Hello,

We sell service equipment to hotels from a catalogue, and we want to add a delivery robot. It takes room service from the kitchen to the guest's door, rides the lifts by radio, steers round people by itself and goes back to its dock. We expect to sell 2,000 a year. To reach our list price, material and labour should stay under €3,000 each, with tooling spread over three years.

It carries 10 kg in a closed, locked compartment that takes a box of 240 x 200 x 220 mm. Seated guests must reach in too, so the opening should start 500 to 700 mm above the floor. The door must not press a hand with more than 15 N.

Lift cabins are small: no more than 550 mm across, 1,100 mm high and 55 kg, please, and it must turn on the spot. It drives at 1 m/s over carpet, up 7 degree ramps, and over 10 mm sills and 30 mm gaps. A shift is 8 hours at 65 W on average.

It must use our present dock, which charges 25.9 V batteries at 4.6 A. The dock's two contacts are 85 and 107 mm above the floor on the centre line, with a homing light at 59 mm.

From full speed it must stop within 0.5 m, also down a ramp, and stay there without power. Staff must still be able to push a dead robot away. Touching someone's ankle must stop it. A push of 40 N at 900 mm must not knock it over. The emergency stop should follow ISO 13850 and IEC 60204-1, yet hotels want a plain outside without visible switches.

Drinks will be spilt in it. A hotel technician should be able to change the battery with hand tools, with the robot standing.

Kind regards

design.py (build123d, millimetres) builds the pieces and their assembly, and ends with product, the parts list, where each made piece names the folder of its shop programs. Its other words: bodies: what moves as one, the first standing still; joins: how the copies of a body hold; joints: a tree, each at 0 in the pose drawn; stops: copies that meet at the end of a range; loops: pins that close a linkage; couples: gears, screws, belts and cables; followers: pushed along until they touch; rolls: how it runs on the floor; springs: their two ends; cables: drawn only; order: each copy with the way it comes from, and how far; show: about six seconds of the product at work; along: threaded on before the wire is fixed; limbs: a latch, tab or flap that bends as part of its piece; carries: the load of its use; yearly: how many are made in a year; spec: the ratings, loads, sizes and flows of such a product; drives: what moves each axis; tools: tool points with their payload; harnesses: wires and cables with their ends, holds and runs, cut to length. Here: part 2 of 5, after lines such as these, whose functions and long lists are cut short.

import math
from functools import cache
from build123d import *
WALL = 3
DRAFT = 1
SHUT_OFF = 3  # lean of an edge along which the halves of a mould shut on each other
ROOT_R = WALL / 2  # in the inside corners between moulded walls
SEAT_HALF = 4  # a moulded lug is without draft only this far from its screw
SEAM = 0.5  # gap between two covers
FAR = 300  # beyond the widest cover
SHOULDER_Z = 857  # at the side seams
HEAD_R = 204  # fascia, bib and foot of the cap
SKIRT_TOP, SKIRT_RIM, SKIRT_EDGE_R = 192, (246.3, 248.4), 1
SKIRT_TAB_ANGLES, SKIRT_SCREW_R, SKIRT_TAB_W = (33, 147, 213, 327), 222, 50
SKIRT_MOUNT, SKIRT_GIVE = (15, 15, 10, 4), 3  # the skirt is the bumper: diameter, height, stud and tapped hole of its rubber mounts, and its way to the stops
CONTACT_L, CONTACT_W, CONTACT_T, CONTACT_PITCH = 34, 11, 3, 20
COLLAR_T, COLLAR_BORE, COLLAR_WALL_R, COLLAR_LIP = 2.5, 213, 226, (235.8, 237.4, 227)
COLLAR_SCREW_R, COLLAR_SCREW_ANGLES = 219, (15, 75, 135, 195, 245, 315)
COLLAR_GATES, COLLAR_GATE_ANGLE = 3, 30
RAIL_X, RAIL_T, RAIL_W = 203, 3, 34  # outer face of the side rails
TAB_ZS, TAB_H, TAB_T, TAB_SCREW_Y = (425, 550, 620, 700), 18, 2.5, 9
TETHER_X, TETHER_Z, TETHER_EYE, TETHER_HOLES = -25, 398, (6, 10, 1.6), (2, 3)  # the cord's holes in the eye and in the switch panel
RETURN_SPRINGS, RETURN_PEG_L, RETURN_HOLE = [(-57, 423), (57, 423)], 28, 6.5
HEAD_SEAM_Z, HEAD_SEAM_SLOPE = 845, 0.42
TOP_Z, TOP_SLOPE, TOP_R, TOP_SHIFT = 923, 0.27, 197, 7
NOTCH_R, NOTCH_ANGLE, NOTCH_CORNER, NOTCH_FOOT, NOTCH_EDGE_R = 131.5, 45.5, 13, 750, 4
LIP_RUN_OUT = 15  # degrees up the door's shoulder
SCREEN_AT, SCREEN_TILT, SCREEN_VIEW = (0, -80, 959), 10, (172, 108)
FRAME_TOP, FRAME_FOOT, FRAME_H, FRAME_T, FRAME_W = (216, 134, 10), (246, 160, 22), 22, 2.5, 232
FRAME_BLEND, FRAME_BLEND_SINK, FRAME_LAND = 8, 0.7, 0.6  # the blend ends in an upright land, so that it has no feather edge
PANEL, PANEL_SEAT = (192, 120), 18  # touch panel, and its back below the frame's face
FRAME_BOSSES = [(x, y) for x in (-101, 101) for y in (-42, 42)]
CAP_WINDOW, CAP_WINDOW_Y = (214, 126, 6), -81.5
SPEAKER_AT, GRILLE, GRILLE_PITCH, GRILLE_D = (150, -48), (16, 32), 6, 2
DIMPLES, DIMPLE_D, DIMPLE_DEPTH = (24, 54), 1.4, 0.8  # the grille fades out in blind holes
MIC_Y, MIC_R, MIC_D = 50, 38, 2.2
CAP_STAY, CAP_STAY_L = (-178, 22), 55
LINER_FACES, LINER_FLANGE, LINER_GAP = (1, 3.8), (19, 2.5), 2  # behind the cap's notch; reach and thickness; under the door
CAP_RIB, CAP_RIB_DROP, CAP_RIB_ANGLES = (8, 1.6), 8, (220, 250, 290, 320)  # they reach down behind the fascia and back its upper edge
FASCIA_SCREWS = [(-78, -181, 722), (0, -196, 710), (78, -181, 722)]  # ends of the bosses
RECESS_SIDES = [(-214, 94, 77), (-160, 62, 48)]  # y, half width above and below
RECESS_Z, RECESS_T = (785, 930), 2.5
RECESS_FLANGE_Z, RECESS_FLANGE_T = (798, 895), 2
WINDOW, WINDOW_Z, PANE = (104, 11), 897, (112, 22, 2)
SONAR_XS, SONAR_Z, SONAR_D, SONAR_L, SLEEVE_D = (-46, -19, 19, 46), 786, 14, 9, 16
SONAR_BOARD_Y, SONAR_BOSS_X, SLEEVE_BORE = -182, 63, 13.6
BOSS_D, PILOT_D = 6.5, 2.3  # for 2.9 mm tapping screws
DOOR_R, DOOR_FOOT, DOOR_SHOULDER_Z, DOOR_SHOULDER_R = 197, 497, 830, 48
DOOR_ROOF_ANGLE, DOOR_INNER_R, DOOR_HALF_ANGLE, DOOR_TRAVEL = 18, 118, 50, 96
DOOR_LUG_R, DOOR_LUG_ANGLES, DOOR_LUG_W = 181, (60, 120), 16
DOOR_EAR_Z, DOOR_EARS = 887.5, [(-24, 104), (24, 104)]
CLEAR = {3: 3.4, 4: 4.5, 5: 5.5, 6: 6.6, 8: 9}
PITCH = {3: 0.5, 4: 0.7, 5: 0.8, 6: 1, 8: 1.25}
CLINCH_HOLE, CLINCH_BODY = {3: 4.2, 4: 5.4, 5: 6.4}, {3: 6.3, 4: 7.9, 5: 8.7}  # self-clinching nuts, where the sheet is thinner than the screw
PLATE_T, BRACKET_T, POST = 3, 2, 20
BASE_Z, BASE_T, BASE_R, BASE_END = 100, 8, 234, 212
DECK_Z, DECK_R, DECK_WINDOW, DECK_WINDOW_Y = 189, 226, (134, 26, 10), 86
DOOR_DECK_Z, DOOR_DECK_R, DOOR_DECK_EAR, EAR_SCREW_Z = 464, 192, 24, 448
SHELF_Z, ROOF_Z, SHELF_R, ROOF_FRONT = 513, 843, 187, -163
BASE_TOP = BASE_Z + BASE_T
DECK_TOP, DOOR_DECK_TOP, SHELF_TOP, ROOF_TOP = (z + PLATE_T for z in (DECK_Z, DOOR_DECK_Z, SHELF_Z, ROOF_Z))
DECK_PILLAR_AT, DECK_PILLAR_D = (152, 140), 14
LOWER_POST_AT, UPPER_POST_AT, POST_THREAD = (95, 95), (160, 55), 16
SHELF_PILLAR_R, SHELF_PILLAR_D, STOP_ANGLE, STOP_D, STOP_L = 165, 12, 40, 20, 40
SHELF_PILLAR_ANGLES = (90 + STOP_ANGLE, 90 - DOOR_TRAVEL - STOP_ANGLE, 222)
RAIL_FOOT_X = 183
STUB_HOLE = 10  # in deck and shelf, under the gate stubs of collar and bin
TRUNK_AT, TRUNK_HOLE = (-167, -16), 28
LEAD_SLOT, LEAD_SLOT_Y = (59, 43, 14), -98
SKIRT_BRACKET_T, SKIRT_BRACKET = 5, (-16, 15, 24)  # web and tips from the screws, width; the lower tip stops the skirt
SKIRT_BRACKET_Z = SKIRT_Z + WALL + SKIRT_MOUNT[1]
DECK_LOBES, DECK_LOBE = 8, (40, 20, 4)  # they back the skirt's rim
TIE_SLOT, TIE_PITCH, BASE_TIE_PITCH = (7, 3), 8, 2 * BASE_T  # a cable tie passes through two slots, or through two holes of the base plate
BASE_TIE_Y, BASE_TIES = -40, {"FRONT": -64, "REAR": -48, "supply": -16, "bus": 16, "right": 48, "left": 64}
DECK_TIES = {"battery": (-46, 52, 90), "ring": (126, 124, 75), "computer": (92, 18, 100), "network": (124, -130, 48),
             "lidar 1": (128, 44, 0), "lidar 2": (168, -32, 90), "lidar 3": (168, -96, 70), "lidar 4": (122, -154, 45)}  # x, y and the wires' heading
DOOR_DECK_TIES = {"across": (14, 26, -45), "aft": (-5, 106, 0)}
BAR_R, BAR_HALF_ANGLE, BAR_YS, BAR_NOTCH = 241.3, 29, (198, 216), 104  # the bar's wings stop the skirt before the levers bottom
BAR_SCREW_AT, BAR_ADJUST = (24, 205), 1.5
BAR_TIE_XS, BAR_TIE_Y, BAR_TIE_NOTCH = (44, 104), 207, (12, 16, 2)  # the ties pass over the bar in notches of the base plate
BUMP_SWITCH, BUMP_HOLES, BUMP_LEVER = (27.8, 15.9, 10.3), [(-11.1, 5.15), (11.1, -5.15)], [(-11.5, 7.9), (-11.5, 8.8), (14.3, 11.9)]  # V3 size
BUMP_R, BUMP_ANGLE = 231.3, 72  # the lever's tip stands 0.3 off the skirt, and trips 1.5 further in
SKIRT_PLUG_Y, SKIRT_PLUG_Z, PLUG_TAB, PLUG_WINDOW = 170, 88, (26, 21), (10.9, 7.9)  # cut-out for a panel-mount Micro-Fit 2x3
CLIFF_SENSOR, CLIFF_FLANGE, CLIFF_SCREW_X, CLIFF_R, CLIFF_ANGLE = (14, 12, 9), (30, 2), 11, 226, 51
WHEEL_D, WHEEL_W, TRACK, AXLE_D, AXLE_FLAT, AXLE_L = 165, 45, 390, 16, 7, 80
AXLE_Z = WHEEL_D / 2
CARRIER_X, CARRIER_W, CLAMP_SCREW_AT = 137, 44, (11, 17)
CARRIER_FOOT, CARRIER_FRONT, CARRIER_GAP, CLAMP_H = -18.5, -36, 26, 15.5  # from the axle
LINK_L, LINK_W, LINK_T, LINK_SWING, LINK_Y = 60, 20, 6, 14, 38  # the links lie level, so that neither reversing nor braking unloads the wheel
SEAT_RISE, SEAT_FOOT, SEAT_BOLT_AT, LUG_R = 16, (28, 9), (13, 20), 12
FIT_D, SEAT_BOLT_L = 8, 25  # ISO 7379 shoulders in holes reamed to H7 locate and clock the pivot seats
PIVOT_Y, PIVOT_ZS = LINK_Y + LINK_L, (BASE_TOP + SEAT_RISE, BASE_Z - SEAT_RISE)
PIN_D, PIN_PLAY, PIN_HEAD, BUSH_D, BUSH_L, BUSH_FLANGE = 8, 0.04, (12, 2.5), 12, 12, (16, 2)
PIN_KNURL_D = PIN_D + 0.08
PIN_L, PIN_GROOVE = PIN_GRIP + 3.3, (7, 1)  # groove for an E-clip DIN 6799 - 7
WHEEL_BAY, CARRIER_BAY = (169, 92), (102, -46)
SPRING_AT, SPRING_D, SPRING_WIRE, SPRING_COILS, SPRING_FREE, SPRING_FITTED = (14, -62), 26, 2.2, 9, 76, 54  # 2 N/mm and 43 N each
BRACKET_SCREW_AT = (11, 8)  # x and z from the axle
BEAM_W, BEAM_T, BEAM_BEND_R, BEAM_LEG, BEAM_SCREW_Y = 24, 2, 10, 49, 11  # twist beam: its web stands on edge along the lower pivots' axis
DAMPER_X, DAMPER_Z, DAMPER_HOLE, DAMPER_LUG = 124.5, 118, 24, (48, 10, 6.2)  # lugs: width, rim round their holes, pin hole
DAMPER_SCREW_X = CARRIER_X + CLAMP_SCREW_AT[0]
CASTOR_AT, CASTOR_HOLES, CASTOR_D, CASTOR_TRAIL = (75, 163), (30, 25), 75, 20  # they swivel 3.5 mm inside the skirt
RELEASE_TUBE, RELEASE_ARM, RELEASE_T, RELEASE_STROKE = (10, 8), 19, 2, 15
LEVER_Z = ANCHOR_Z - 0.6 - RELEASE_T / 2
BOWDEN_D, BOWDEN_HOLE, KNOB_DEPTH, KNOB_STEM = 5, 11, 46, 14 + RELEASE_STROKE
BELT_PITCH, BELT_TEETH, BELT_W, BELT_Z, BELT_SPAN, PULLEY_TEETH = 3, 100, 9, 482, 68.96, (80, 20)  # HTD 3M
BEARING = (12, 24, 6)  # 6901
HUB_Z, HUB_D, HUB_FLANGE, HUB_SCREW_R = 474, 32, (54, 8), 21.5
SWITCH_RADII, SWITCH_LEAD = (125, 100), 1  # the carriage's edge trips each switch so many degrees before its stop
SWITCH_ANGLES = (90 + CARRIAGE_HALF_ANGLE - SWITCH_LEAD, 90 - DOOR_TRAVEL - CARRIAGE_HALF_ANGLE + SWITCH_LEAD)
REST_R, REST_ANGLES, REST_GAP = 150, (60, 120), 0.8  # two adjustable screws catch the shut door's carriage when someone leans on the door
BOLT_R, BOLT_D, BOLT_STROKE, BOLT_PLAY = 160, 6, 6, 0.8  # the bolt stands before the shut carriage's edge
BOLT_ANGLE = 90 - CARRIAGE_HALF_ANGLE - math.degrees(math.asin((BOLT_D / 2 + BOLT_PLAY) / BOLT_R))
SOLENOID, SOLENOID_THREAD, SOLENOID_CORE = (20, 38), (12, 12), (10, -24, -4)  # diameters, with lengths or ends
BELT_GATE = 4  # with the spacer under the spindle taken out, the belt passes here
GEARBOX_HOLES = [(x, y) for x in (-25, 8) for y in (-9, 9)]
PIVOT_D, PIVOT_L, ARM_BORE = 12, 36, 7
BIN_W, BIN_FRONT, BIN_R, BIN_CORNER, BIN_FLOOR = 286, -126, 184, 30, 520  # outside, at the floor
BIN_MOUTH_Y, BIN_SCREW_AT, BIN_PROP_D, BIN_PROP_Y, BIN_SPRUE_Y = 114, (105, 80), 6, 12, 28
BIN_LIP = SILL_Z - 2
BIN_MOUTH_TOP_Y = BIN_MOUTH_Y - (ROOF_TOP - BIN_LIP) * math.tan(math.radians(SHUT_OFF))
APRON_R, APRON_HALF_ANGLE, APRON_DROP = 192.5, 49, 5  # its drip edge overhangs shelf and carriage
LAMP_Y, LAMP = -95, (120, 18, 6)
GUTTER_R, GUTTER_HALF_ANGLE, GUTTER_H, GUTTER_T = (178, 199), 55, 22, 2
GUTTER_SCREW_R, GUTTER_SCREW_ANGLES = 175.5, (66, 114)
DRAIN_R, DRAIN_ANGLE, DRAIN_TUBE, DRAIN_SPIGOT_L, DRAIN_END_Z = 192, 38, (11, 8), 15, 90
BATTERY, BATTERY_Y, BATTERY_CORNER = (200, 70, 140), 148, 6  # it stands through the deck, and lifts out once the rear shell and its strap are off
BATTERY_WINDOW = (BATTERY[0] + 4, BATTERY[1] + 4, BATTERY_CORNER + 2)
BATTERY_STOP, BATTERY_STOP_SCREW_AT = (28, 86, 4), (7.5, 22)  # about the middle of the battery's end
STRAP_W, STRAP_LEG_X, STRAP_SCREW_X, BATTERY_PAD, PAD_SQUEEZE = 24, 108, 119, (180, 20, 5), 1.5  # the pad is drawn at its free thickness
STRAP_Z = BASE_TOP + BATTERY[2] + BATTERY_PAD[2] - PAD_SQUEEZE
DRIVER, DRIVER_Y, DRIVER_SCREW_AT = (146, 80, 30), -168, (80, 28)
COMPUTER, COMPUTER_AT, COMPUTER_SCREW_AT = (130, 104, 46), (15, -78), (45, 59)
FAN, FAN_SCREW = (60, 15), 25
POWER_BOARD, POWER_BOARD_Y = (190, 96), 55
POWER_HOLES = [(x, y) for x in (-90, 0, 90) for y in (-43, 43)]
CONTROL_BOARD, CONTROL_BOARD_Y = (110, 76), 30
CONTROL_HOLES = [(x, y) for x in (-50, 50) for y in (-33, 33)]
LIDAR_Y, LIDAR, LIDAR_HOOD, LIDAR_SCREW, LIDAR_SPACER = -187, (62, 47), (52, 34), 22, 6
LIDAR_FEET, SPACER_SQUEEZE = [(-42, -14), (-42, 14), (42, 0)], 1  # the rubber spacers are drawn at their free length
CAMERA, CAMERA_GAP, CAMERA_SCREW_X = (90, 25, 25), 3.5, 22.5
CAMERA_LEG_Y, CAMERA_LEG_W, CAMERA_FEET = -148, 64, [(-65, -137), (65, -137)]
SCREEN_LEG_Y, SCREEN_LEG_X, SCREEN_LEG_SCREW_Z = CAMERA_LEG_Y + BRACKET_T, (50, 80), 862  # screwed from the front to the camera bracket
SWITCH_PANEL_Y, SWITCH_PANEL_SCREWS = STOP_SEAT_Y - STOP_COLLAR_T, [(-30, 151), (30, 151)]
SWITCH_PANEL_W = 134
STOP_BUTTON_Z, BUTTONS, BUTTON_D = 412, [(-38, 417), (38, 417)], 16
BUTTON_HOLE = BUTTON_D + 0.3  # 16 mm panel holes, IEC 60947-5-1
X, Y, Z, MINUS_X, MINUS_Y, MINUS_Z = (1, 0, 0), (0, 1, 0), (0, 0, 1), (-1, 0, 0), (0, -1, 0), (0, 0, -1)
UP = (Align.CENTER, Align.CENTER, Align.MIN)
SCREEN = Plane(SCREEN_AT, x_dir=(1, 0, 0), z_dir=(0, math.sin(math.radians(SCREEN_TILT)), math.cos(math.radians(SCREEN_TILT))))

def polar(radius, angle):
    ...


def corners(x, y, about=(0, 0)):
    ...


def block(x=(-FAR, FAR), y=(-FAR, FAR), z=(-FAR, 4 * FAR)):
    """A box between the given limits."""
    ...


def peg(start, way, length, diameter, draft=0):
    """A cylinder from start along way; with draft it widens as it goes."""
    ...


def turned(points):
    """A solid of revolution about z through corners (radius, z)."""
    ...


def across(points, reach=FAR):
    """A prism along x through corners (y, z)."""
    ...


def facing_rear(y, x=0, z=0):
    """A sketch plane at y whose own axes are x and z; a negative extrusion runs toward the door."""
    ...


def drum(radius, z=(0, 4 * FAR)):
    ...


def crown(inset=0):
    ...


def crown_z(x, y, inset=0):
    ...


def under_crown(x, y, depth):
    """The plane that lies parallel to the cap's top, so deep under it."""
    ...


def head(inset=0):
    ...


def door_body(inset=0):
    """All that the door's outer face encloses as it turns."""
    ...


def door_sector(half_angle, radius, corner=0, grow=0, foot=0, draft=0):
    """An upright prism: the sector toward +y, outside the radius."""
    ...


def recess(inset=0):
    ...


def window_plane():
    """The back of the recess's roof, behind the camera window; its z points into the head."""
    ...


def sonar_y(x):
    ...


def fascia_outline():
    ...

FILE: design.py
@cache
def make_fascia():
    with BuildPart() as room:
        add(drum(HEAD_R - WALL))
        add([peg((x, y + TAB_T, z), (0, -1, 0), 20, BOSS_D + 6, DRAFT) for x, y, z in FASCIA_SCREWS], mode=Mode.SUBTRACT)
        add([peg((x, sonar_y(x) + SONAR_L, SONAR_Z), (0, -1, 0), 20, SLEEVE_D + 3.6, DRAFT) for x in SONAR_XS], mode=Mode.SUBTRACT)
        add([peg((x * SONAR_BOSS_X, SONAR_BOARD_Y, SONAR_Z), (0, -1, 0), 20, BOSS_D, DRAFT) for x in (-1, 1)], mode=Mode.SUBTRACT)
    with BuildPart() as fascia:
        add(drum(HEAD_R))
        add(fascia_outline(), mode=Mode.INTERSECT)
        add(room.part, mode=Mode.SUBTRACT)
        add(recess(), mode=Mode.SUBTRACT)
        for at in FASCIA_SCREWS:  # cups that sit on the front shell's bosses
            add([peg(at, (0, -1, 0), 20, BOSS_D + 1, DRAFT), peg(at, (0, 1, 0), WALL, CLEAR[3])], mode=Mode.SUBTRACT)
        add([peg((x, 0, SONAR_Z), (0, -1, 0), FAR, SLEEVE_D - 0.08) for x in SONAR_XS], mode=Mode.SUBTRACT)
        add([peg((x * SONAR_BOSS_X, SONAR_BOARD_Y, SONAR_Z), (0, -1, 0), 9, PILOT_D) for x in (-1, 1)], mode=Mode.SUBTRACT)
    return fascia.part


@cache
def make_recess_insert():
    with BuildPart() as behind:
        add(drum(HEAD_R - WALL - RECESS_FLANGE_T))
        add(recess(RECESS_T), mode=Mode.SUBTRACT)
        fillet(behind.edges(Select.NEW), ROOT_R)
    with BuildPart() as insert:
        add(block((-RECESS_SIDES[0][1], RECESS_SIDES[0][1]), (-FAR, 0), RECESS_FLANGE_Z))  # flange along sides and foot, bonded to the fascia
        add(behind.part, mode=Mode.SUBTRACT)
        add(recess(RECESS_T))
        add(drum(HEAD_R - WALL), mode=Mode.INTERSECT)
        add(recess(), mode=Mode.SUBTRACT)
        with BuildSketch(facing_rear(0, z=WINDOW_Z)):
            RectangleRounded(*WINDOW, 3)
        extrude(amount=FAR, mode=Mode.SUBTRACT)
    return insert.part


def cap_window(grow=0, taper=0):
    width, depth, corner = CAP_WINDOW
    with BuildPart() as body:
        with BuildSketch(Plane((0, CAP_WINDOW_Y, TOP_Z))):
            RectangleRounded(width + 2 * grow, depth + 2 * grow, corner + grow)
        extrude(amount=70, taper=taper)
    return body.part


def door_notch(grow=0):
    return door_sector(NOTCH_ANGLE, NOTCH_R, NOTCH_CORNER, grow, NOTCH_FOOT, 0.6 * DRAFT)


def grille_holes(half_axes):
    rise = GRILLE_PITCH * math.sin(math.radians(60))
    grid = [((i + j % 2 / 2) * GRILLE_PITCH, j * rise) for i in range(-5, 5) for j in range(-10, 11)]
    return [(side * (SPEAKER_AT[0] + x), SPEAKER_AT[1] + y) for side in (-1, 1) for x, y in grid if math.hypot(x / half_axes[0], y / half_axes[1]) < 1]


@cache
def door_room():
    """What the cap's lip leaves free for the door. Below the door's shoulder the lip runs out into the wall."""
    centre, r = Vector(DOOR_R - DOOR_SHOULDER_R, DOOR_SHOULDER_Z), DOOR_SHOULDER_R + WALL
    start, middle, end = (centre + Vector(polar(r, a)) for a in (LIP_RUN_OUT, 40, 90 - DOOR_ROOF_ANGLE))
    top = end.Y + (end.X - DOOR_INNER_R) * math.tan(math.radians(DOOR_ROOF_ANGLE))
    foot = start.X + (start.Y - NOTCH_FOOT) * math.tan(math.radians(SHUT_OFF))
    with BuildPart() as body:
        with BuildSketch(Plane.XZ):
            with BuildLine():
                ThreePointArc(start, middle, end)
                Polyline(end, (DOOR_INNER_R, top), (0, top), (0, NOTCH_FOOT), (foot, NOTCH_FOOT), start)
            make_face()
        revolve(axis=Axis.Z)
    return body.part


def above_head_seam(edge):
    return edge.center().Z > HEAD_SEAM_Z + WALL - HEAD_SEAM_SLOPE * edge.center().Y


@cache
def cap_body():
    with BuildPart() as body:
        add(head())
        add(door_notch(), mode=Mode.SUBTRACT)
        fillet([e for e in body.edges(Select.NEW) if above_head_seam(e)], NOTCH_EDGE_R)
    return body.part


def speaker_plane(side):
    return under_crown(side * SPEAKER_AT[0], SPEAKER_AT[1], WALL + 4)


@cache
def make_top_cap():
    with BuildPart() as ribs:
        for angle in CAP_RIB_ANGLES:
            x, y = polar(HEAD_R - WALL - SEAM - CAP_RIB[0] / 2, angle)
            with BuildSketch(Plane((x, y, HEAD_SEAM_Z - HEAD_SEAM_SLOPE * y - CAP_RIB_DROP))):
                Rectangle(*CAP_RIB, rotation=angle)
            extrude(amount=80, taper=-0.6 * DRAFT)
    with BuildPart() as inside:
        add(head(WALL))
        add(door_notch(WALL - SEAM), mode=Mode.SUBTRACT)  # lip, turned down round the door opening
        fillet([e for e in inside.edges(Select.NEW) if above_head_seam(e)], ROOT_R)
    with BuildPart() as room:
        add(inside.part)
        add(head(WALL) & door_room())
        add(cap_window(2, -DRAFT).split(SCREEN.offset(-PANEL_SEAT)), mode=Mode.SUBTRACT)  # rim on which the screen bracket bears
        fillet(room.edges(Select.NEW), ROOT_R)
        for side in (-1, 1):  # two ribs carry each speaker
            for x in (-1, 1):
                with BuildPart(mode=Mode.PRIVATE) as rib:
                    with BuildSketch(Plane((side * SPEAKER_AT[0] + x * (GRILLE[0] + 3), SPEAKER_AT[1], TOP_Z))):
                        Rectangle(1.6, 40)
                    extrude(amount=30, taper=-DRAFT / 2)
                    split(bisect_by=speaker_plane(side))
                add(rib.part, mode=Mode.SUBTRACT)
        add(peg((*CAP_STAY, ROOF_TOP + CAP_STAY_L), (0, 0, 1), 30, 9.6, DRAFT), mode=Mode.SUBTRACT)
        add(ribs.part, mode=Mode.SUBTRACT)
    with BuildPart() as cap:
        add(cap_body())
        add(room.part, mode=Mode.SUBTRACT)
        add(ribs.part & across([(-FAR, 0), (0, 0), *[(y, HEAD_SEAM_Z + WALL - HEAD_SEAM_SLOPE * y) for y in (0, -FAR)]]))
        add(cap_window(0, -DRAFT), mode=Mode.SUBTRACT)
        add([peg((*at, crown_z(*at, DIMPLE_DEPTH)), Z, WALL, DIMPLE_D) for at in grille_holes(DIMPLES) if at not in grille_holes(GRILLE)], mode=Mode.SUBTRACT)
        add(peg((*CAP_STAY, ROOF_TOP + CAP_STAY_L), (0, 0, 1), 11, 5), mode=Mode.SUBTRACT)  # for an M4 insert
        with BuildSketch(Plane.XY.offset(SHOULDER_Z)):
            with Locations(*grille_holes(GRILLE)):
                Circle(GRILLE_D / 2)
            with Locations((0, MIC_Y)):
                Circle(MIC_D / 2)
                with PolarLocations(MIC_R, 6, 30):
                    Circle(MIC_D / 2)
        extrude(amount=FAR / 2, mode=Mode.SUBTRACT)
    return cap.part


def behind_notch(grow, draft=0):
    return door_sector(NOTCH_ANGLE, NOTCH_R, NOTCH_CORNER, grow, ROOF_Z - LINER_FLANGE[1], draft)


@cache
def make_head_liner():
    """Walls the head off from the door opening, and covers the top frame's edge"""
    (face, back), (reach, thickness) = LINER_FACES, LINER_FLANGE
    with BuildPart() as above:  # the room over the flange
        add(block(z=(ROOF_Z, TOP_Z)))
        add(behind_notch(back, -0.6 * DRAFT), mode=Mode.SUBTRACT)
        fillet(above.edges(Select.NEW).group_by(Axis.Z)[0], ROOT_R)
    with BuildPart() as liner:
        add(peg((0, 0, ROOF_Z - thickness), Z, 60, 2 * SHELF_R, -DRAFT))
        add(behind_notch(reach, -DRAFT), mode=Mode.INTERSECT)
        add(above.part, mode=Mode.SUBTRACT)
        add(behind_notch(face, 0.6 * DRAFT), mode=Mode.SUBTRACT)
        add(door_body(WALL + LINER_GAP), mode=Mode.INTERSECT)
        with Locations(*level(LINER_SCREWS, ROOF_Z)):
            Hole(CLEAR[4] / 2, thickness)
    return liner.part


def frame_body(inset=0):
    """In the screen's own plane."""
    with BuildPart() as body:
        for (width, depth, corner), z in ((FRAME_TOP, 0), (FRAME_FOOT, -FRAME_H)):
            with BuildSketch(Plane.XY.offset(z - inset)):
                RectangleRounded(width - inset, depth - inset, corner - inset / 2)
        loft(ruled=True)
        fillet(body.edges().group_by(Axis.Z)[-1], 4 - inset)
    return body.part


@cache
def make_screen_frame():
    with BuildPart() as frame:
        add(frame_body())
        add(SCREEN.location.inverse() * crown(FRAME_BLEND_SINK) & block(z=(-2 * FRAME_H, FRAME_H)))
        fillet(frame.edges(Select.NEW), FRAME_BLEND)
        add(block((-FRAME_W / 2, FRAME_W / 2)), mode=Mode.INTERSECT)  # a land at each rear corner takes the gate
        add(Pos(0, 0, FRAME_LAND) * SCREEN.location.inverse() * crown(), mode=Mode.SUBTRACT)
        add(Solid.extrude(frame.faces().filter_by(GeomType.SPHERE)[0], (0, 0, -FRAME_LAND)))
        add(frame_body(FRAME_T), mode=Mode.SUBTRACT)
        with BuildSketch(Plane.XY.offset(-FRAME_T)):
            RectangleRounded(*SCREEN_VIEW, 1.5)
        extrude(amount=FRAME_T, taper=-20, mode=Mode.SUBTRACT)
        for x, y in FRAME_BOSSES:
            add(peg((x, y, -PANEL_SEAT), (0, 0, 1), PANEL_SEAT - 2, BOSS_D, DRAFT))
            add(peg((x, y, -PANEL_SEAT), (0, 0, 1), 12, PILOT_D + 0.1, -0.6 * DRAFT), mode=Mode.SUBTRACT)
    return frame.part


def door_lugs(spots, z):
    """Lugs with slots that open along the mould's pull."""
    tip, root, w = -7, 31, DOOR_LUG_W / 2
    half = [(tip, WALL / 2 - 0.3), (-SEAT_HALF, WALL / 2), (SEAT_HALF, WALL / 2), (root, WALL / 2 + 0.3)]
    with BuildPart() as lug:
        add(across([*[(y, -h) for y, h in half], *half[::-1]]))
        with BuildSketch() as plan:
            Polygon((-w, tip), (w, tip), (w + 2, root), (-w - 2, root), align=None)
            fillet(plan.vertices(), 3)
            with Locations((0, -5)):
                SlotCenterToCenter(10, CLEAR[4], rotation=90, mode=Mode.SUBTRACT)
        extrude(amount=WALL, both=True, mode=Mode.INTERSECT)
    with BuildPart() as lugs:
        with Locations(*[(x, y, z + WALL / 2) for x, y in spots]):
            add(lug.part)
    return lugs.part


@cache
def make_door():
    with BuildPart() as door:
        add(door_body())
        add(door_body(WALL), mode=Mode.SUBTRACT)
        add(door_sector(DOOR_HALF_ANGLE, DOOR_INNER_R), mode=Mode.INTERSECT)
        add(block(z=(0, DOOR_FOOT)), mode=Mode.SUBTRACT)
        add(door_lugs([polar(DOOR_LUG_R, a) for a in DOOR_LUG_ANGLES], DOOR_FOOT) & drum(DOOR_R - 1))
        add(door_lugs(DOOR_EARS, DOOR_EAR_Z) & drum(DOOR_INNER_R + 4) & door_body(0.2))
    return door.part


# Tapped holes, in each piece's own frame


def taps(d, spots, way, depth):
    return [{"male": False, "d": d, "pitch": PITCH[d], "from": list(at), "to": list(Vector(at) + Vector(way) * depth)} for at in spots]


def level(spots, z):
    return [(x, y, z) for x, y in spots]


def plate_taps(d, spots, thickness):
    return taps(d, level(spots, thickness), MINUS_Z, thickness)


def end_taps(d, length, depth):
    return taps(d, [(0, 0, 0)], Z, depth) + taps(d, [(0, 0, length)], MINUS_Z, depth)


def tapped(name):
    """The room of a piece's threads."""
    return [peg(t["from"], way := Vector(t["to"]) - Vector(t["from"]), way.length, t["d"]) for t in THREADS[name]]


SIDES = (1, -1)  # left, right
CASTORS = corners(*CASTOR_AT)
CASTOR_SCREWS = [at for castor in CASTORS for at in corners(*CASTOR_HOLES, castor)]
SPRINGS = [(side * CARRIER_X + k * SPRING_AT[0], SPRING_AT[1]) for side in SIDES for k in (-1, 1)]
SEAT_BOLTS = [(side * CARRIER_X + k * SEAT_BOLT_AT[0], PIVOT_Y - SEAT_BOLT_AT[1]) for side in SIDES for k in (-1, 1)]
SKIRT_SCREWS = [polar(SKIRT_SCREW_R, a) for a in SKIRT_TAB_ANGLES]
DRIVER_SCREWS = corners(*DRIVER_SCREW_AT, (0, DRIVER_Y))
COMPUTER_SCREWS = corners(*COMPUTER_SCREW_AT, COMPUTER_AT)
POWER_SCREWS = [(x, y + POWER_BOARD_Y) for x, y in POWER_HOLES]
CONTROL_SCREWS = [(x, y + CONTROL_BOARD_Y) for x, y in CONTROL_HOLES]
COLLAR_SCREWS = [polar(COLLAR_SCREW_R, a) for a in COLLAR_SCREW_ANGLES]
LIDAR_PLATE_SCREWS = [(x, y + LIDAR_Y) for x, y in LIDAR_FEET]
RAIL_FEET = corners(RAIL_FOOT_X, TAB_SCREW_Y)

SHELF_PILLARS = [polar(SHELF_PILLAR_R, a) for a in SHELF_PILLAR_ANGLES]
END_SWITCHES = [polar(r, a) for r, a in zip(SWITCH_RADII, SWITCH_ANGLES)]
DOOR_RESTS = [polar(REST_R, a) for a in REST_ANGLES]
DOOR_BOLT, DRAIN = polar(BOLT_R, BOLT_ANGLE), polar(DRAIN_R, DRAIN_ANGLE)
GUTTER_SCREWS = [polar(GUTTER_SCREW_R, a) for a in GUTTER_SCREW_ANGLES]
LINER_SCREWS = [polar(165, 40), polar(119, 90), polar(165, 140)]
STRAP_SCREWS = [(side * STRAP_SCREW_X, BATTERY_Y) for side in SIDES]
BATTERY_STOP_SCREWS = corners(BATTERY[0] / 2 + BATTERY_STOP_SCREW_AT[0], BATTERY_STOP_SCREW_AT[1], (0, BATTERY_Y))
SCREEN_LEG_SCREWS = [(side * sum(SCREEN_LEG_X) / 2, CAMERA_LEG_Y - BRACKET_T / 2, SCREEN_LEG_SCREW_Z) for side in SIDES]
BASE_HOLES = {FIT_D: SEAT_BOLTS, CLEAR[6]: corners(*DECK_PILLAR_AT), CLEAR[5]: SKIRT_SCREWS}
DAMPER_SCREWS = corners(DAMPER_SCREW_X, CLAMP_SCREW_AT[1])
BOWDEN_WAYS = [(side * (TRACK / 2 + LEVER_Z), -side * RELEASE_ARM) for side in SIDES]
BAR_SCREWS = corners(*BAR_SCREW_AT)


def on_rim(radius, angle, side, z):
    """A place at the rear, left or right: y points outward, and x along the rim toward the middle."""
    x, y = polar(1, angle)
    return Plane((side * radius * x, radius * y, z), x_dir=(-side * y, x, 0), z_dir=(0, 0, -side))


def spots_of(places, local):
    return [tuple(place.from_local_coords(at))[:2] for place in places for at in local]


BUMP_PLACES = [on_rim(BUMP_R, BUMP_ANGLE, side, BASE_Z - BRACKET_T - BUMP_SWITCH[2] / 2) for side in SIDES]
CLIFF_PLACES = [Plane(at.origin, x_dir=at.x_dir, z_dir=MINUS_Z) for at in (on_rim(CLIFF_R, CLIFF_ANGLE, side, BASE_Z) for side in SIDES)]
BUMP_SCREWS, CLIFF_SCREWS = spots_of(BUMP_PLACES, BUMP_HOLES), spots_of(CLIFF_PLACES, [(-CLIFF_SCREW_X, 0), (CLIFF_SCREW_X, 0)])
GEARBOX_SCREWS = [(y - BELT_SPAN, -x) for x, y in GEARBOX_HOLES]
HUB_SCREWS = [polar(HUB_SCREW_R, a) for a in range(45, 360, 90)]
DOOR_LUGS = [polar(DOOR_LUG_R, a) for a in DOOR_LUG_ANGLES]
LEAD_CLIPS = [(20, -52), (-20, -52), (0, -129), (0, -66), (0, 0), (0, 64), (0, 129)]  # middles of the motor leads and dock feeds under the base plate
CLIP_REACH = 12
CLIP_SCREWS = [(x - CLIP_REACH if x > 0 else x + CLIP_REACH, y) for x, y in LEAD_CLIPS]
DECK_PILLAR_L, SHELF_PILLAR_L = DECK_Z - BASE_TOP, SHELF_Z - DOOR_DECK_TOP
LOWER_POST_L, UPPER_POST_L = DOOR_DECK_Z - DECK_TOP, ROOF_Z - SHELF_TOP
SPINDLE_Z, SPINDLE_L = DOOR_DECK_TOP + BELT_GATE, SHELF_PILLAR_L - BELT_GATE
PILLAR_THREAD = {4: (9, 13), 6: (12, 16)}  # depth of thread and of its drilled hole

THREADS = {
    "Base plate": plate_taps(6, CASTOR_SCREWS, BASE_T) + plate_taps(8, SPRINGS, BASE_T) + plate_taps(4, DRIVER_SCREWS + CLIP_SCREWS + BATTERY_STOP_SCREWS + BAR_SCREWS, BASE_T)
    + plate_taps(3, POWER_SCREWS + CLIFF_SCREWS, BASE_T),
    "Link": plate_taps(6, [(0, -BEAM_SCREW_Y), (0, BEAM_SCREW_Y)], LINK_T),
    "Deck": plate_taps(3, COMPUTER_SCREWS + LIDAR_PLATE_SCREWS + CONTROL_SCREWS + COLLAR_SCREWS, PLATE_T),
    "Side rail": taps(3, [(k * TAB_SCREW_Y, RAIL_X, z - DECK_TOP) for z in TAB_ZS for k in (-1, 1)], MINUS_Y, RAIL_T),
    "Skirt bracket": taps(4, [(0, 0, SKIRT_BRACKET_Z)], Z, SKIRT_BRACKET_T) + taps(5, [(0, 0, BASE_Z)], MINUS_Z, SKIRT_BRACKET_T),
    "Wheel carrier": taps(6, level(corners(*CLAMP_SCREW_AT), CARRIER_FOOT), Z, -CARRIER_FOOT - 1)
    + taps(6, [(k * BRACKET_SCREW_AT[0], CARRIER_FRONT, BRACKET_SCREW_AT[1]) for k in (-1, 1)], Y, -CARRIER_FRONT - CARRIER_GAP),
    "Lower post": end_taps(6, LOWER_POST_L, POST_THREAD),
    "Upper post": end_taps(6, UPPER_POST_L, POST_THREAD),
    "Deck pillar": end_taps(6, DECK_PILLAR_L, PILLAR_THREAD[6][0]),
    "Shelf pillar": end_taps(6, SHELF_PILLAR_L, PILLAR_THREAD[6][0]),
    "Door spindle": end_taps(6, SPINDLE_L, PILLAR_THREAD[6][0]),
    "Door pivot": end_taps(4, PIVOT_L, PILLAR_THREAD[4][0]),
    "Door gearbox": taps(3, level(GEARBOX_HOLES, 0), MINUS_Z, 5),
    "Door pulley": taps(4, level(HUB_SCREWS, 10), MINUS_Z, 16),
    "Slip clutch": taps(3, [(7, 0, -10)], MINUS_X, 4.5),
    "Lidar": taps(3, level(corners(LIDAR_SCREW, LIDAR_SCREW), 0), Z, 7),
    "Depth camera": taps(3, [(k * CAMERA_SCREW_X, 0, CAMERA[2]) for k in (-1, 1)], MINUS_Z, 5),
    "Computer": taps(4, level(corners(FAN_SCREW, FAN_SCREW), COMPUTER[2]), MINUS_Z, 8),
}


# Frame


def bent(line, thickness, width, radius=None):
    """A strip along x, bent along its middle line (y, z); the inside radius is one thickness unless it is given."""
    points, radius = [Vector(p) for p in line], radius or thickness
    ways = [(b - a).normalized() for a, b in zip(points, points[1:])]
    normals = [Vector(-w.Y, w.X) for w in ways]
    mitres = [normals[0], *((a + b) / (1 + a.dot(b)) for a, b in zip(normals, normals[1:])), normals[-1]]
    left, right = ([p + m * side * thickness / 2 for p, m in zip(points, mitres)] for side in (1, -1))
    with BuildPart() as strip:
        with BuildSketch(Plane.YZ) as section:
            Polygon(*right, *left[::-1], align=None)
            for k in range(1, len(ways)):
                inside, outside = (left, right) if ways[k - 1].cross(ways[k]).Z > 0 else (right, left)
                fillet(section.vertices().sort_by_distance(inside[k])[0], radius)
                fillet(section.vertices().sort_by_distance(outside[k])[0], radius + thickness)
        extrude(amount=width / 2, both=True)
    return strip.part


def tie_slots(ties):
    with BuildSketch() as slots:
        with Locations(*[Location((x, y, 0), heading) for x, y, heading in ties]):
            with GridLocations(0, TIE_PITCH, 1, 2):
                SlotOverall(*TIE_SLOT)
    return slots.sketch


@cache
def make_base_plate():
    (bay_x, bay_front), bay_rear = CARRIER_BAY, WHEEL_BAY[1]
    with BuildPart() as plate:
        with BuildSketch():
            Circle(BASE_R)
            Rectangle(2 * FAR, 2 * BASE_END, mode=Mode.INTERSECT)
            for side in SIDES:
                with Locations((side * (WHEEL_BAY[0] + FAR / 2), 0)):
                    RectangleRounded(FAR, 2 * WHEEL_BAY[1], 4, mode=Mode.SUBTRACT)
                with Locations((side * (bay_x + FAR / 2), (bay_front + bay_rear) / 2)):
                    RectangleRounded(FAR, bay_rear - bay_front, 4, mode=Mode.SUBTRACT)
                with Locations((side * CARRIER_X, PIVOT_Y)):  # tongue for the pivot seats, between the links
                    RectangleRounded(CARRIER_W, 2 * SEAT_FOOT[0], 2)
            with Locations(DRAIN):
                Circle(DRAIN_TUBE[0] / 2 + SEAM, mode=Mode.SUBTRACT)
            with Locations((0, LEAD_SLOT_Y)):
                RectangleRounded(*LEAD_SLOT, mode=Mode.SUBTRACT)
            with Locations(*sorted({(x + k * BASE_TIE_PITCH / 2, BASE_TIE_Y) for x in BASE_TIES.values() for k in (-1, 1)})):
                Circle(BASE_T / 2, mode=Mode.SUBTRACT)
            with Locations(*[at for x in BAR_TIE_XS for at in corners(x, BAR_TIE_Y)]):
                RectangleRounded(*BAR_TIE_NOTCH, mode=Mode.SUBTRACT)
            for d, spots in BASE_HOLES.items():
                with Locations(*spots):
                    Circle(d / 2, mode=Mode.SUBTRACT)
        extrude(amount=BASE_T)
        add(tapped("Base plate"), mode=Mode.SUBTRACT)
    return plate.part


@cache
def make_deck():
    with BuildPart() as deck:
        with BuildSketch():
            Circle(DECK_R)
            with PolarLocations(SKIRT_RIM[0] - SKIRT_GIVE - DECK_LOBE[0] / 2, DECK_LOBES, 180 / DECK_LOBES):
                RectangleRounded(*DECK_LOBE)
            add(tie_slots(DECK_TIES.values()), mode=Mode.SUBTRACT)
            with GridLocations(2 * DAMPER_X, 0, 2, 1):
                Circle(DAMPER_HOLE / 2, mode=Mode.SUBTRACT)
            with PolarLocations(COLLAR_BORE, COLLAR_GATES, COLLAR_GATE_ANGLE):
                Circle(STUB_HOLE / 2, mode=Mode.SUBTRACT)
            with Locations(*BOWDEN_WAYS):
                Circle(BOWDEN_HOLE / 2, mode=Mode.SUBTRACT)
            with Locations((0, DECK_WINDOW_Y)):
                RectangleRounded(*DECK_WINDOW, mode=Mode.SUBTRACT)
            with Locations((0, BATTERY_Y)):
                RectangleRounded(*BATTERY_WINDOW, mode=Mode.SUBTRACT)
            with Locations(*STRAP_SCREWS, *DAMPER_SCREWS):
                Circle(CLINCH_HOLE[5] / 2, mode=Mode.SUBTRACT)
            with Locations(DRAIN):
                Circle(DRAIN_TUBE[0] / 2 + SEAM, mode=Mode.SUBTRACT)
            with Locations(*[(side * CARRIER_X, SPRING_AT[1]) for side in SIDES]):  # over the preload nuts
                SlotCenterToCenter(2 * SPRING_AT[0], 24, mode=Mode.SUBTRACT)
            with Locations(*corners(*DECK_PILLAR_AT), *corners(*LOWER_POST_AT)):
                Circle(CLEAR[6] / 2, mode=Mode.SUBTRACT)
            with Locations(*RAIL_FEET):
                Circle(CLINCH_HOLE[4] / 2, mode=Mode.SUBTRACT)
        extrude(amount=PLATE_T)
        add(tapped("Deck"), mode=Mode.SUBTRACT)
    return deck.part


@cache
def make_door_deck():
    x = RAIL_X - RAIL_T - PLATE_T / 2
    with BuildPart() as deck:
        Cylinder(DOOR_DECK_R, PLATE_T, align=UP)
        add(bent([(-x, -DOOR_DECK_EAR), (-x, PLATE_T / 2), (x, PLATE_T / 2), (x, -DOOR_DECK_EAR)], PLATE_T, RAIL_W), rotation=(0, 0, 90))
        with BuildSketch():
            for spots, d in (([(0, 0), *SHELF_PILLARS, *DOOR_RESTS, *corners(*LOWER_POST_AT)], CLEAR[6]), (SWITCH_PANEL_SCREWS, CLEAR[4]), (END_SWITCHES, 8.4), (DOOR_LUGS, 12),
                             ([TRUNK_AT], TRUNK_HOLE), ([DOOR_BOLT], SOLENOID_THREAD[0] + 0.3), (GUTTER_SCREWS, CLEAR[3])):
                with Locations(*spots):
                    Circle(d / 2)
            add(tie_slots(DOOR_DECK_TIES.values()))
            with Locations(*GEARBOX_SCREWS):  # the motor slides to tighten the belt
                SlotCenterToCenter(3, CLEAR[3])
            with Locations((-BELT_SPAN, 0)):
                SlotCenterToCenter(3, 11)
            with Locations((DRAIN[0], DRAIN[1] + 15)):  # the gutter's spigot slides in here
                SlotCenterToCenter(30, DRAIN_TUBE[0] + 3, rotation=90)
        extrude(amount=PLATE_T, mode=Mode.SUBTRACT)
        add([peg((-FAR, k * TAB_SCREW_Y, EAR_SCREW_Z - DOOR_DECK_Z), X, 2 * FAR, CLINCH_HOLE[4]) for k in (-1, 1)], mode=Mode.SUBTRACT)
    return deck.part


@cache
def make_shelf():
    with BuildPart() as shelf:
        with BuildSketch():
            Circle(SHELF_R)
            with Locations((0, 0), *SHELF_PILLARS, *corners(*UPPER_POST_AT)):
                Circle(CLEAR[6] / 2, mode=Mode.SUBTRACT)
            with Locations(TRUNK_AT):
                Circle(TRUNK_HOLE / 2, mode=Mode.SUBTRACT)
            with Locations(*corners(*BIN_SCREW_AT)):
                Circle(CLINCH_HOLE[4] / 2, mode=Mode.SUBTRACT)
            with Locations((0, BIN_SPRUE_Y)):
                Circle(STUB_HOLE / 2, mode=Mode.SUBTRACT)
        extrude(amount=PLATE_T)
    return shelf.part


@cache
def make_top_frame():
    with BuildPart() as frame:
        with BuildSketch():
            Circle(SHELF_R)
            with Locations((0, ROOF_FRONT - FAR / 2)):
                Rectangle(FAR, FAR, mode=Mode.SUBTRACT)
            for spots, d in ((corners(*UPPER_POST_AT), CLEAR[6]), ([(0, 0), CAP_STAY, *CAMERA_FEET], CLEAR[4]), (LINER_SCREWS, CLINCH_HOLE[4]), ([TRUNK_AT], TRUNK_HOLE)):
                with Locations(*spots):
                    Circle(d / 2, mode=Mode.SUBTRACT)
            with Locations((0, LAMP_Y)):
                SlotOverall(LAMP[0] - 16, LAMP[1] - 10, mode=Mode.SUBTRACT)
        extrude(amount=PLATE_T)
        add(door_sector(NOTCH_ANGLE, NOTCH_R, NOTCH_CORNER, LINER_FACES[1] + ROOT_R), mode=Mode.SUBTRACT)
    return frame.part


def post(length):
    """Slotted profile 20 x 20, slot 6."""
    with BuildSketch() as slot:
        half = [(POST / 2 + 1, 3.1), (POST / 2 - 1.8, 3.1), (POST / 2 - 1.8, 5.5), (6.8, 5.5), (4.3, 3)]
        Polygon(*half, *[(x, -y) for x, y in half[::-1]], align=None)
    with BuildPart() as profile:
        with BuildSketch():
            RectangleRounded(POST, POST, 1.5)
            Circle((6 - PITCH[6]) / 2, mode=Mode.SUBTRACT)
            with PolarLocations(0, 4):
                add(slot.sketch, mode=Mode.SUBTRACT)
        extrude(amount=length)
        with Locations((0, 0, 0), (0, 0, length)):
            Cylinder(3, 2 * POST_THREAD, mode=Mode.SUBTRACT)
    return profile.part


@cache
def make_lower_post():
    return post(LOWER_POST_L)


@cache
def make_upper_post():
    return post(UPPER_POST_L)


def pillar(outline, thread):
    """A turned piece with the outline (radius, z), tapped in both ends."""
    length, (tap, drill), core = outline[-1][1], PILLAR_THREAD[thread], (thread - PITCH[thread]) / 2
    bore = [(thread / 2, 0), (thread / 2, tap), (core, tap), (core, drill), (0, drill + core / math.tan(math.radians(59)))]
    return turned([*bore[::-1], *outline, *[(r, length - z) for r, z in bore]])


def plain_outline(diameter, length, edge=0.5):
    return [(diameter / 2 - edge, 0), (diameter / 2, edge), (diameter / 2, length - edge), (diameter / 2 - edge, length)]


SPINDLE_FOOT_D, SPINDLE_FOOT_L, SPINDLE_SEAT_D = 15, HUB_Z - SPINDLE_Z, BEARING[0] - 0.01  # the standing inner rings slide on, g6


@cache
def make_deck_pillar():
    return pillar(plain_outline(DECK_PILLAR_D, DECK_PILLAR_L), 6)


@cache
def make_shelf_pillar():
    return pillar(plain_outline(SHELF_PILLAR_D, SHELF_PILLAR_L), 6)


@cache
def make_door_pivot():
    return pillar(plain_outline(PIVOT_D, PIVOT_L), 4)


@cache
def make_door_spindle():
    shoulder = [(SPINDLE_FOOT_D / 2, SPINDLE_FOOT_L), (SPINDLE_SEAT_D / 2, SPINDLE_FOOT_L)]
    return pillar([*plain_outline(SPINDLE_FOOT_D, SPINDLE_L)[:2], *shoulder, *plain_outline(SPINDLE_SEAT_D, SPINDLE_L)[2:]], 6)


@cache
def make_side_rail():
    """Its outer face looks along +y; the cap's rim rests on the rear flank of its gabled top."""
    y, top, fall = RAIL_X - RAIL_T / 2, HEAD_SEAM_Z - DECK_TOP, (RAIL_W - 1) * HEAD_SEAM_SLOPE
    with BuildPart() as rail:
        add(bent([(RAIL_FOOT_X - 8, RAIL_T / 2), (y, RAIL_T / 2), (y, top + RAIL_W)], RAIL_T, RAIL_W))
        with BuildSketch(facing_rear(RAIL_X, z=top - HEAD_SEAM_SLOPE)):
            Polygon((-1, 0), (-RAIL_W, -fall), (-RAIL_W, 2 * RAIL_W), (RAIL_W, 2 * RAIL_W), (RAIL_W, -fall), (1, 0), align=None)
        extrude(amount=RAIL_T, both=True, mode=Mode.SUBTRACT)
        add([peg((k * TAB_SCREW_Y, RAIL_FOOT_X, 0), Z, RAIL_T, CLEAR[4]) for k in (-1, 1)], mode=Mode.SUBTRACT)
        add([peg((k * TAB_SCREW_Y, RAIL_X, EAR_SCREW_Z - DECK_TOP), MINUS_Y, RAIL_T, CLEAR[4]) for k in (-1, 1)], mode=Mode.SUBTRACT)
        add(tapped("Side rail"), mode=Mode.SUBTRACT)
    return rail.part


@cache
def make_skirt_bracket():
    (web, tip, width), low, high = SKIRT_BRACKET, SKIRT_BRACKET_Z + SKIRT_BRACKET_T / 2, BASE_Z - SKIRT_BRACKET_T / 2
    with BuildPart() as bracket:
        add(bent([(tip, low), (web, low), (web, high), (tip, high)], SKIRT_BRACKET_T, width))
        add(tapped("Skirt bracket"), mode=Mode.SUBTRACT)
    return bracket.part


@cache
def make_switch_bar():
    """Carries two bump switches and the skirt's plug. It is set in its slots with a 3 mm gauge between wings and skirt. Its underside is z = 0."""
    y, z, (width, drop) = SKIRT_PLUG_Y - BRACKET_T / 2, BRACKET_T / 2, PLUG_TAB
    with BuildPart() as bar:
        with BuildSketch() as plan:
            Polygon((0, 0), polar(FAR, 90 - BAR_HALF_ANGLE), polar(FAR, 90 + BAR_HALF_ANGLE), align=None)
            Circle(BAR_R, mode=Mode.INTERSECT)
            Rectangle(2 * FAR, 2 * BAR_YS[0], mode=Mode.SUBTRACT)
            with Locations((0, BAR_YS[1] + FAR / 2)):
                Rectangle(BAR_NOTCH, FAR, mode=Mode.SUBTRACT)
            fillet(plan.vertices(), 3)
        extrude(amount=BRACKET_T)
        add(bent([(BAR_YS[0], z), (y, z), (y, BRACKET_T - drop)], BRACKET_T, width))
        with BuildSketch():
            add(tie_slots([(side * x, BAR_TIE_Y, 0) for side in SIDES for x in BAR_TIE_XS]))
            with Locations(*[(side * BAR_SCREW_AT[0], BAR_SCREW_AT[1]) for side in SIDES]):
                SlotCenterToCenter(2 * BAR_ADJUST, CLEAR[4], rotation=90)
            with Locations(*BUMP_SCREWS):
                Circle(CLINCH_HOLE[3] / 2)
        extrude(amount=BRACKET_T, mode=Mode.SUBTRACT)
        with BuildSketch(facing_rear(SKIRT_PLUG_Y, z=SKIRT_PLUG_Z - BASE_Z + BRACKET_T)):
            Rectangle(*PLUG_WINDOW)
        extrude(amount=BRACKET_T, mode=Mode.SUBTRACT)
    return bar.part


@cache
def make_battery_strap():
    """Its feet seat on the deck, so that only the foam pad presses on the battery. The underside of its bridge is z = 0."""
    top, foot = BRACKET_T / 2, DECK_TOP - STRAP_Z + BRACKET_T / 2
    half = [(STRAP_LEG_X, top), (STRAP_LEG_X, foot), (STRAP_SCREW_X + 9, foot)]
    with BuildPart() as strap:
        add(bent([*[(-y, z) for y, z in half[::-1]], *half], BRACKET_T, STRAP_W))
        with GridLocations(0, 2 * STRAP_SCREW_X, 1, 2):
            Hole(CLEAR[5] / 2)
    return strap.part


@cache
def make_battery_stop():
    """It clasps one end of the battery's foot."""
    x, y = BATTERY_STOP_SCREW_AT
    with BuildPart() as stop:
        with BuildSketch():
            RectangleRounded(*BATTERY_STOP[:2], 4)
            with Locations((-BATTERY[0] / 2, 0)):
                RectangleRounded(BATTERY[0] + 2 * SEAM, BATTERY[1] + 2 * SEAM, BATTERY_CORNER, mode=Mode.SUBTRACT)
            with Locations((x, -y), (x, y)):
                Circle(CLEAR[4] / 2, mode=Mode.SUBTRACT)
        extrude(amount=BATTERY_STOP[2])
    return stop.part


@cache
def make_lidar_plate():
    """Three screws draw it down on rubber spacers, and so level the scan."""
    with BuildPart() as plate:
        with BuildSketch():
            RectangleRounded(100, 56, 8)
            with Locations(*LIDAR_FEET, *corners(LIDAR_SCREW, LIDAR_SCREW)):
                Circle(CLEAR[3] / 2, mode=Mode.SUBTRACT)
        extrude(amount=BRACKET_T)
    return plate.part


@cache
def make_switch_panel():
    y, z = SWITCH_PANEL_Y - PLATE_T / 2, DOOR_DECK_Z - PLATE_T / 2
    with BuildPart() as panel:
        add(bent([(y - 28, z), (y, z), (y, STOP_BUTTON_Z - 20)], PLATE_T, SWITCH_PANEL_W))
        with BuildSketch(facing_rear(SWITCH_PANEL_Y)):
            with Locations((0, STOP_BUTTON_Z), *BUTTONS):
                Circle(BUTTON_HOLE / 2)
            with Locations((TETHER_X, TETHER_Z)):
                Circle(TETHER_HOLES[1] / 2)
            with Locations(*RETURN_SPRINGS):
                Circle(RETURN_HOLE / 2)
        extrude(amount=PLATE_T, mode=Mode.SUBTRACT)
        with Locations(*level(SWITCH_PANEL_SCREWS, DOOR_DECK_Z)):
            Hole(CLINCH_HOLE[4] / 2, PLATE_T)
    return panel.part


@cache
def make_camera_bracket():
    back, z = window_plane().offset(CAMERA_GAP + CAMERA[2] + BRACKET_T / 2), ROOF_TOP + BRACKET_T / 2
    tip, knee = (back.origin + back.y_dir * s for s in (-10, (CAMERA_LEG_Y - back.origin.Y) / back.y_dir.Y))
    with BuildPart() as bracket:
        add(bent([(tip.Y, tip.Z), (knee.Y, knee.Z), (CAMERA_LEG_Y, z), (CAMERA_LEG_Y + 21, z)], BRACKET_T, 2 * SCREEN_LEG_X[1]))
        add([block((side * CAMERA_LEG_W / 2, side * FAR), z=(SCREEN_LEG_SCREW_Z + 10, 4 * FAR)) for side in SIDES], mode=Mode.SUBTRACT)
        add([peg(at, Y, BRACKET_T, CLEAR[5]) for at in SCREEN_LEG_SCREWS], mode=Mode.SUBTRACT)  # wide, to take up the head's tolerance
        with BuildSketch(back):
            with GridLocations(2 * CAMERA_SCREW_X, 0, 2, 1):
                Circle(CLEAR[3] / 2)
        extrude(amount=BRACKET_T, both=True, mode=Mode.SUBTRACT)
        with Locations(*level(CAMERA_FEET, ROOF_TOP + BRACKET_T)):
            Hole(CLINCH_HOLE[4] / 2, BRACKET_T)
    return bracket.part


@cache
def make_screen_bracket():
    """Clamps the touch panel and its frame to the cap, and stands on the camera bracket."""
    web = SCREEN.offset(-PANEL_SEAT - BRACKET_T / 2)
    tip, knee = (web.origin + web.y_dir * s for s in (70, (SCREEN_LEG_Y - web.origin.Y) / web.y_dir.Y))
    with BuildPart() as bracket:
        add(bent([(tip.Y, tip.Z), (knee.Y, knee.Z), (SCREEN_LEG_Y, SCREEN_LEG_SCREW_Z - 9)], BRACKET_T, CAP_WINDOW[0] + 8))
        with BuildSketch(web):
            with Locations((0, -49 - FAR / 2)):
                Rectangle(FAR, FAR)
                with GridLocations(sum(SCREEN_LEG_X), 0, 2, 1):
                    Rectangle(SCREEN_LEG_X[1] - SCREEN_LEG_X[0], FAR, mode=Mode.SUBTRACT)
            with Locations((0, 10)):
                RectangleRounded(160, 84, 8)
            with Locations(*FRAME_BOSSES):
                Circle(CLEAR[3] / 2)
        extrude(amount=10, both=True, mode=Mode.SUBTRACT)
        for x in ((-FAR, -SCREEN_LEG_X[1]), (-SCREEN_LEG_X[0], SCREEN_LEG_X[0]), (SCREEN_LEG_X[1], FAR)):
            add(block(x, (-FAR, SCREEN_LEG_Y + BRACKET_T)), mode=Mode.SUBTRACT)
        add([peg(at, Y, 2 * BRACKET_T, CLINCH_HOLE[4]) for at in SCREEN_LEG_SCREWS], mode=Mode.SUBTRACT)
    return bracket.part


@cache
def make_camera_window():
    """Black acrylic of the infrared-clear grade."""
    with BuildPart() as pane:
        with BuildSketch():
            RectangleRounded(*PANE[:2], 2)
        extrude(amount=PANE[2])
    return pane.part


@cache
def make_microphone_gasket():
    """Closed-cell foam tape, adhesive on both faces."""
    with BuildPart() as gasket:
        with BuildSketch():
            Circle(MIC_R + 7)
            with Locations((0, 0), *[polar(MIC_R, a) for a in range(30, 360, 60)]):
                Circle(3, mode=Mode.SUBTRACT)
        extrude(amount=WALL)
    return gasket.part


@cache
def make_charging_strip():
    with BuildPart() as strip:
        with BuildSketch():
            SlotOverall(CONTACT_L, CONTACT_W)
        extrude(amount=CONTACT_T)
        with Locations(*[(k * CONTACT_PITCH / 2, 0, CONTACT_T) for k in (-1, 1)]):
            CounterSinkHole(CLEAR[3] / 2, 3.36, counter_sink_angle=90)  # ISO 10642 M3
    return strip.part


def tube(outside, bore, length):
    with BuildPart() as piece:
        with BuildSketch():
            Circle(outside / 2)
            Circle(bore / 2, mode=Mode.SUBTRACT)
        extrude(amount=length)
    return piece.part


@cache
def make_sonar_sleeve():
    return tube(SLEEVE_D, SLEEVE_BORE, SONAR_L)

@cache
def bin_body(inset=0):
    with BuildPart() as body:
        for z in (BIN_FLOOR + inset, ROOF_Z):
            grow = (z - BIN_FLOOR) * math.tan(math.radians(DRAFT)) - inset
            x, front, r = BIN_W / 2 + grow, BIN_FRONT - grow, BIN_R + grow
            with BuildSketch(Plane.XY.offset(z)) as plan:
                with BuildLine():
                    lip = ThreePointArc((x, math.sqrt(r**2 - x**2)), (0, r), (-x, math.sqrt(r**2 - x**2)))
                    Polyline(lip @ 1, (-x, front), (x, front), lip @ 0)
                make_face()
                fillet(plan.vertices().sort_by(Axis.Y)[:2], BIN_CORNER + grow)
                fillet(plan.vertices().sort_by(Axis.Y)[-2:], 12 + grow)
        loft(ruled=True)
        fillet(body.edges().group_by(Axis.Z)[0], 8 - inset)
        with Locations(*level(corners(*BIN_SCREW_AT), SHELF_TOP + inset)):  # feet, in which the screw heads lie sunk
            Cone(9 - inset, 11 - inset, BIN_FLOOR - SHELF_TOP, align=UP)
    return body.part


@cache
def make_bin():
    lip = BIN_LIP
    apron = [(BIN_R, lip), (BIN_R, lip - WALL), (APRON_R - 2.1, lip - WALL), (APRON_R - 2, lip - APRON_DROP), (APRON_R - 0.1, lip - APRON_DROP), (APRON_R, lip)]
    with BuildPart() as liner:
        add(bin_body())
        add(turned(apron) & door_sector(APRON_HALF_ANGLE, NOTCH_R, foot=lip - APRON_DROP, draft=DRAFT))
        add(bin_body(WALL), mode=Mode.SUBTRACT)
        add(across([(BIN_MOUTH_Y, lip), (FAR, lip), (FAR, ROOF_TOP), (BIN_MOUTH_TOP_Y, ROOF_TOP)]), mode=Mode.SUBTRACT)
        with Locations(*level(corners(*BIN_SCREW_AT), BIN_FLOOR)):
            Hole(CLEAR[4] / 2, 2 * WALL)
        add([peg((0, y, SHELF_TOP), Z, BIN_FLOOR - SHELF_TOP, BIN_PROP_D, DRAFT) for y in (BIN_PROP_Y, BIN_SPRUE_Y)])  # one props the floor's middle, the other takes the sprue
    return liner.part


def gutter_body(inset=0):
    with BuildPart() as body:
        with BuildSketch(Plane.XY.offset(inset)) as plan:
            Polygon((0, 0), polar(2 * FAR, 90 - GUTTER_HALF_ANGLE), polar(2 * FAR, 90 + GUTTER_HALF_ANGLE), align=None)
            Circle(GUTTER_R[1], mode=Mode.INTERSECT)
            Circle(GUTTER_R[0], mode=Mode.SUBTRACT)
            fillet(plan.vertices(), 5)
            if inset:
                offset(amount=-inset)
        extrude(amount=GUTTER_H - inset, taper=-DRAFT)
        fillet(body.edges().group_by(Axis.Z)[0], 1.5 * GUTTER_T - inset)
    return body.part


@cache
def make_gutter():
    """Catches what is spilt at the sill or runs off the door; its tube leads that out under the base plate."""
    with BuildPart() as gutter:
        add(gutter_body())
        add([peg((*at, 0), Z, GUTTER_H, BOSS_D, DRAFT) for at in GUTTER_SCREWS])
        add(peg((*DRAIN, -DRAIN_SPIGOT_L), Z, DRAIN_SPIGOT_L + GUTTER_T / 2, DRAIN_TUBE[1] + 0.2, DRAFT))
        add(gutter_body(GUTTER_T), mode=Mode.SUBTRACT)
        add([peg((*at, 0), Z, GUTTER_H, PILOT_D - 0.1, 0.6 * DRAFT) for at in GUTTER_SCREWS], mode=Mode.SUBTRACT)
        add(peg((*DRAIN, -DRAIN_SPIGOT_L), Z, DRAIN_SPIGOT_L + GUTTER_T, DRAIN_TUBE[1] - 2.5, DRAFT), mode=Mode.SUBTRACT)
    return gutter.part


# Suspension


@cache
def carrier_section():
    """About the axle; y toward the links."""
    top = PIVOT_ZS[0] - AXLE_Z
    with BuildSketch() as section:
        Polygon((CARRIER_FRONT, CARRIER_FOOT), (LINK_Y + LUG_R, CARRIER_FOOT), (LINK_Y + LUG_R, top), (CARRIER_GAP, top), (CARRIER_GAP, -1),
                (-CARRIER_GAP, -1), (-CARRIER_GAP, 18), (CARRIER_FRONT, 18), align=None)
        fillet(section.vertices().group_by(Axis.Y)[0], 4)
        fillet(section.vertices().filter_by_position(Axis.Y, -2, 19), 1)
        with Locations((LINK_Y, top)):
            Circle(LUG_R)
        Circle(AXLE_D / 2, mode=Mode.SUBTRACT)
    return section.sketch


@cache
def make_wheel_carrier():
    with BuildPart() as carrier:
        extrude(Plane.YZ * carrier_section(), amount=CARRIER_W / 2, both=True)
        add([peg((-CARRIER_W / 2, LINK_Y, z - AXLE_Z), X, CARRIER_W, BUSH_D) for z in PIVOT_ZS], mode=Mode.SUBTRACT)
        chamfer(carrier.edges().filter_by(GeomType.CIRCLE).filter_by(lambda e: abs(e.radius - BUSH_D / 2) < 0.01), 0.5)
        add(tapped("Wheel carrier"), mode=Mode.SUBTRACT)
    return carrier.part


@cache
def axle_cap_section():
    with BuildSketch() as axle:
        Circle(AXLE_D / 2)
        Rectangle(AXLE_D, 2 * AXLE_FLAT, mode=Mode.INTERSECT)
    with BuildSketch() as section:
        with Locations((0, (CLAMP_H + 1) / 2)):
            RectangleRounded(2 * CARRIER_GAP - 2, CLAMP_H - 1, 1.5)
        add(axle.sketch, mode=Mode.SUBTRACT)  # bears on the axle's flat
    return section.sketch


@cache
def make_axle_cap():
    with BuildPart() as cap:
        extrude(Plane.YZ * axle_cap_section(), amount=CARRIER_W / 2, both=True)
        with Locations(*level(corners(*CLAMP_SCREW_AT), CLAMP_H)):
            Hole(CLEAR[6] / 2)
    return cap.part


@cache
def pivot_seat_section():
    with BuildSketch() as section:
        Polygon((-LUG_R, 0), (SEAT_FOOT[0], 0), SEAT_FOOT, (LUG_R, SEAT_FOOT[1]), (LUG_R, SEAT_RISE), (-LUG_R, SEAT_RISE), align=None)
        fillet(section.vertices().filter_by_position(Axis.Y, 0, SEAT_FOOT[1]), 1)
        with Locations((0, SEAT_RISE)):
            Circle(LUG_R)
    return section.sketch


@cache
def make_pivot_seat():
    with BuildPart() as seat:
        extrude(Plane.YZ * pivot_seat_section(), amount=CARRIER_W / 2, both=True)
        add(peg((-CARRIER_W / 2, 0, SEAT_RISE), X, CARRIER_W, BUSH_D), mode=Mode.SUBTRACT)
        chamfer(seat.edges().filter_by(GeomType.CIRCLE).filter_by(lambda e: abs(e.radius - BUSH_D / 2) < 0.01), 0.5)
        with Locations(*[(k * SEAT_BOLT_AT[0], SEAT_BOLT_AT[1], SEAT_FOOT[1]) for k in (-1, 1)]):
            Hole(FIT_D / 2)
    return seat.part


@cache
def make_link():
    """All eight are tapped for the twist beam, so that any fits anywhere."""
    with BuildPart() as link:
        with BuildSketch():
            SlotCenterToCenter(LINK_L, LINK_W, rotation=90)
            with GridLocations(0, LINK_L, 1, 2):
                Circle(PIN_D / 2, mode=Mode.SUBTRACT)
        extrude(amount=LINK_T)
        add(tapped("Link"), mode=Mode.SUBTRACT)
    return link.part


def pin_blank():
    """Outline (radius, z) of the link pin before its groove is rolled."""
    r, (head_d, head_t) = (PIN_D - PIN_PLAY) / 2, PIN_HEAD
    knurl = [(PIN_KNURL_D / 2, 0), (PIN_KNURL_D / 2, LINK_T - 0.5), (r, LINK_T)]
    return [(0, -head_t), (head_d / 2 - 0.5, -head_t), (head_d / 2, 0.5 - head_t), (head_d / 2, 0), *knurl, (r, PIN_L - 0.6), (r - 0.6, PIN_L), (0, PIN_L)]
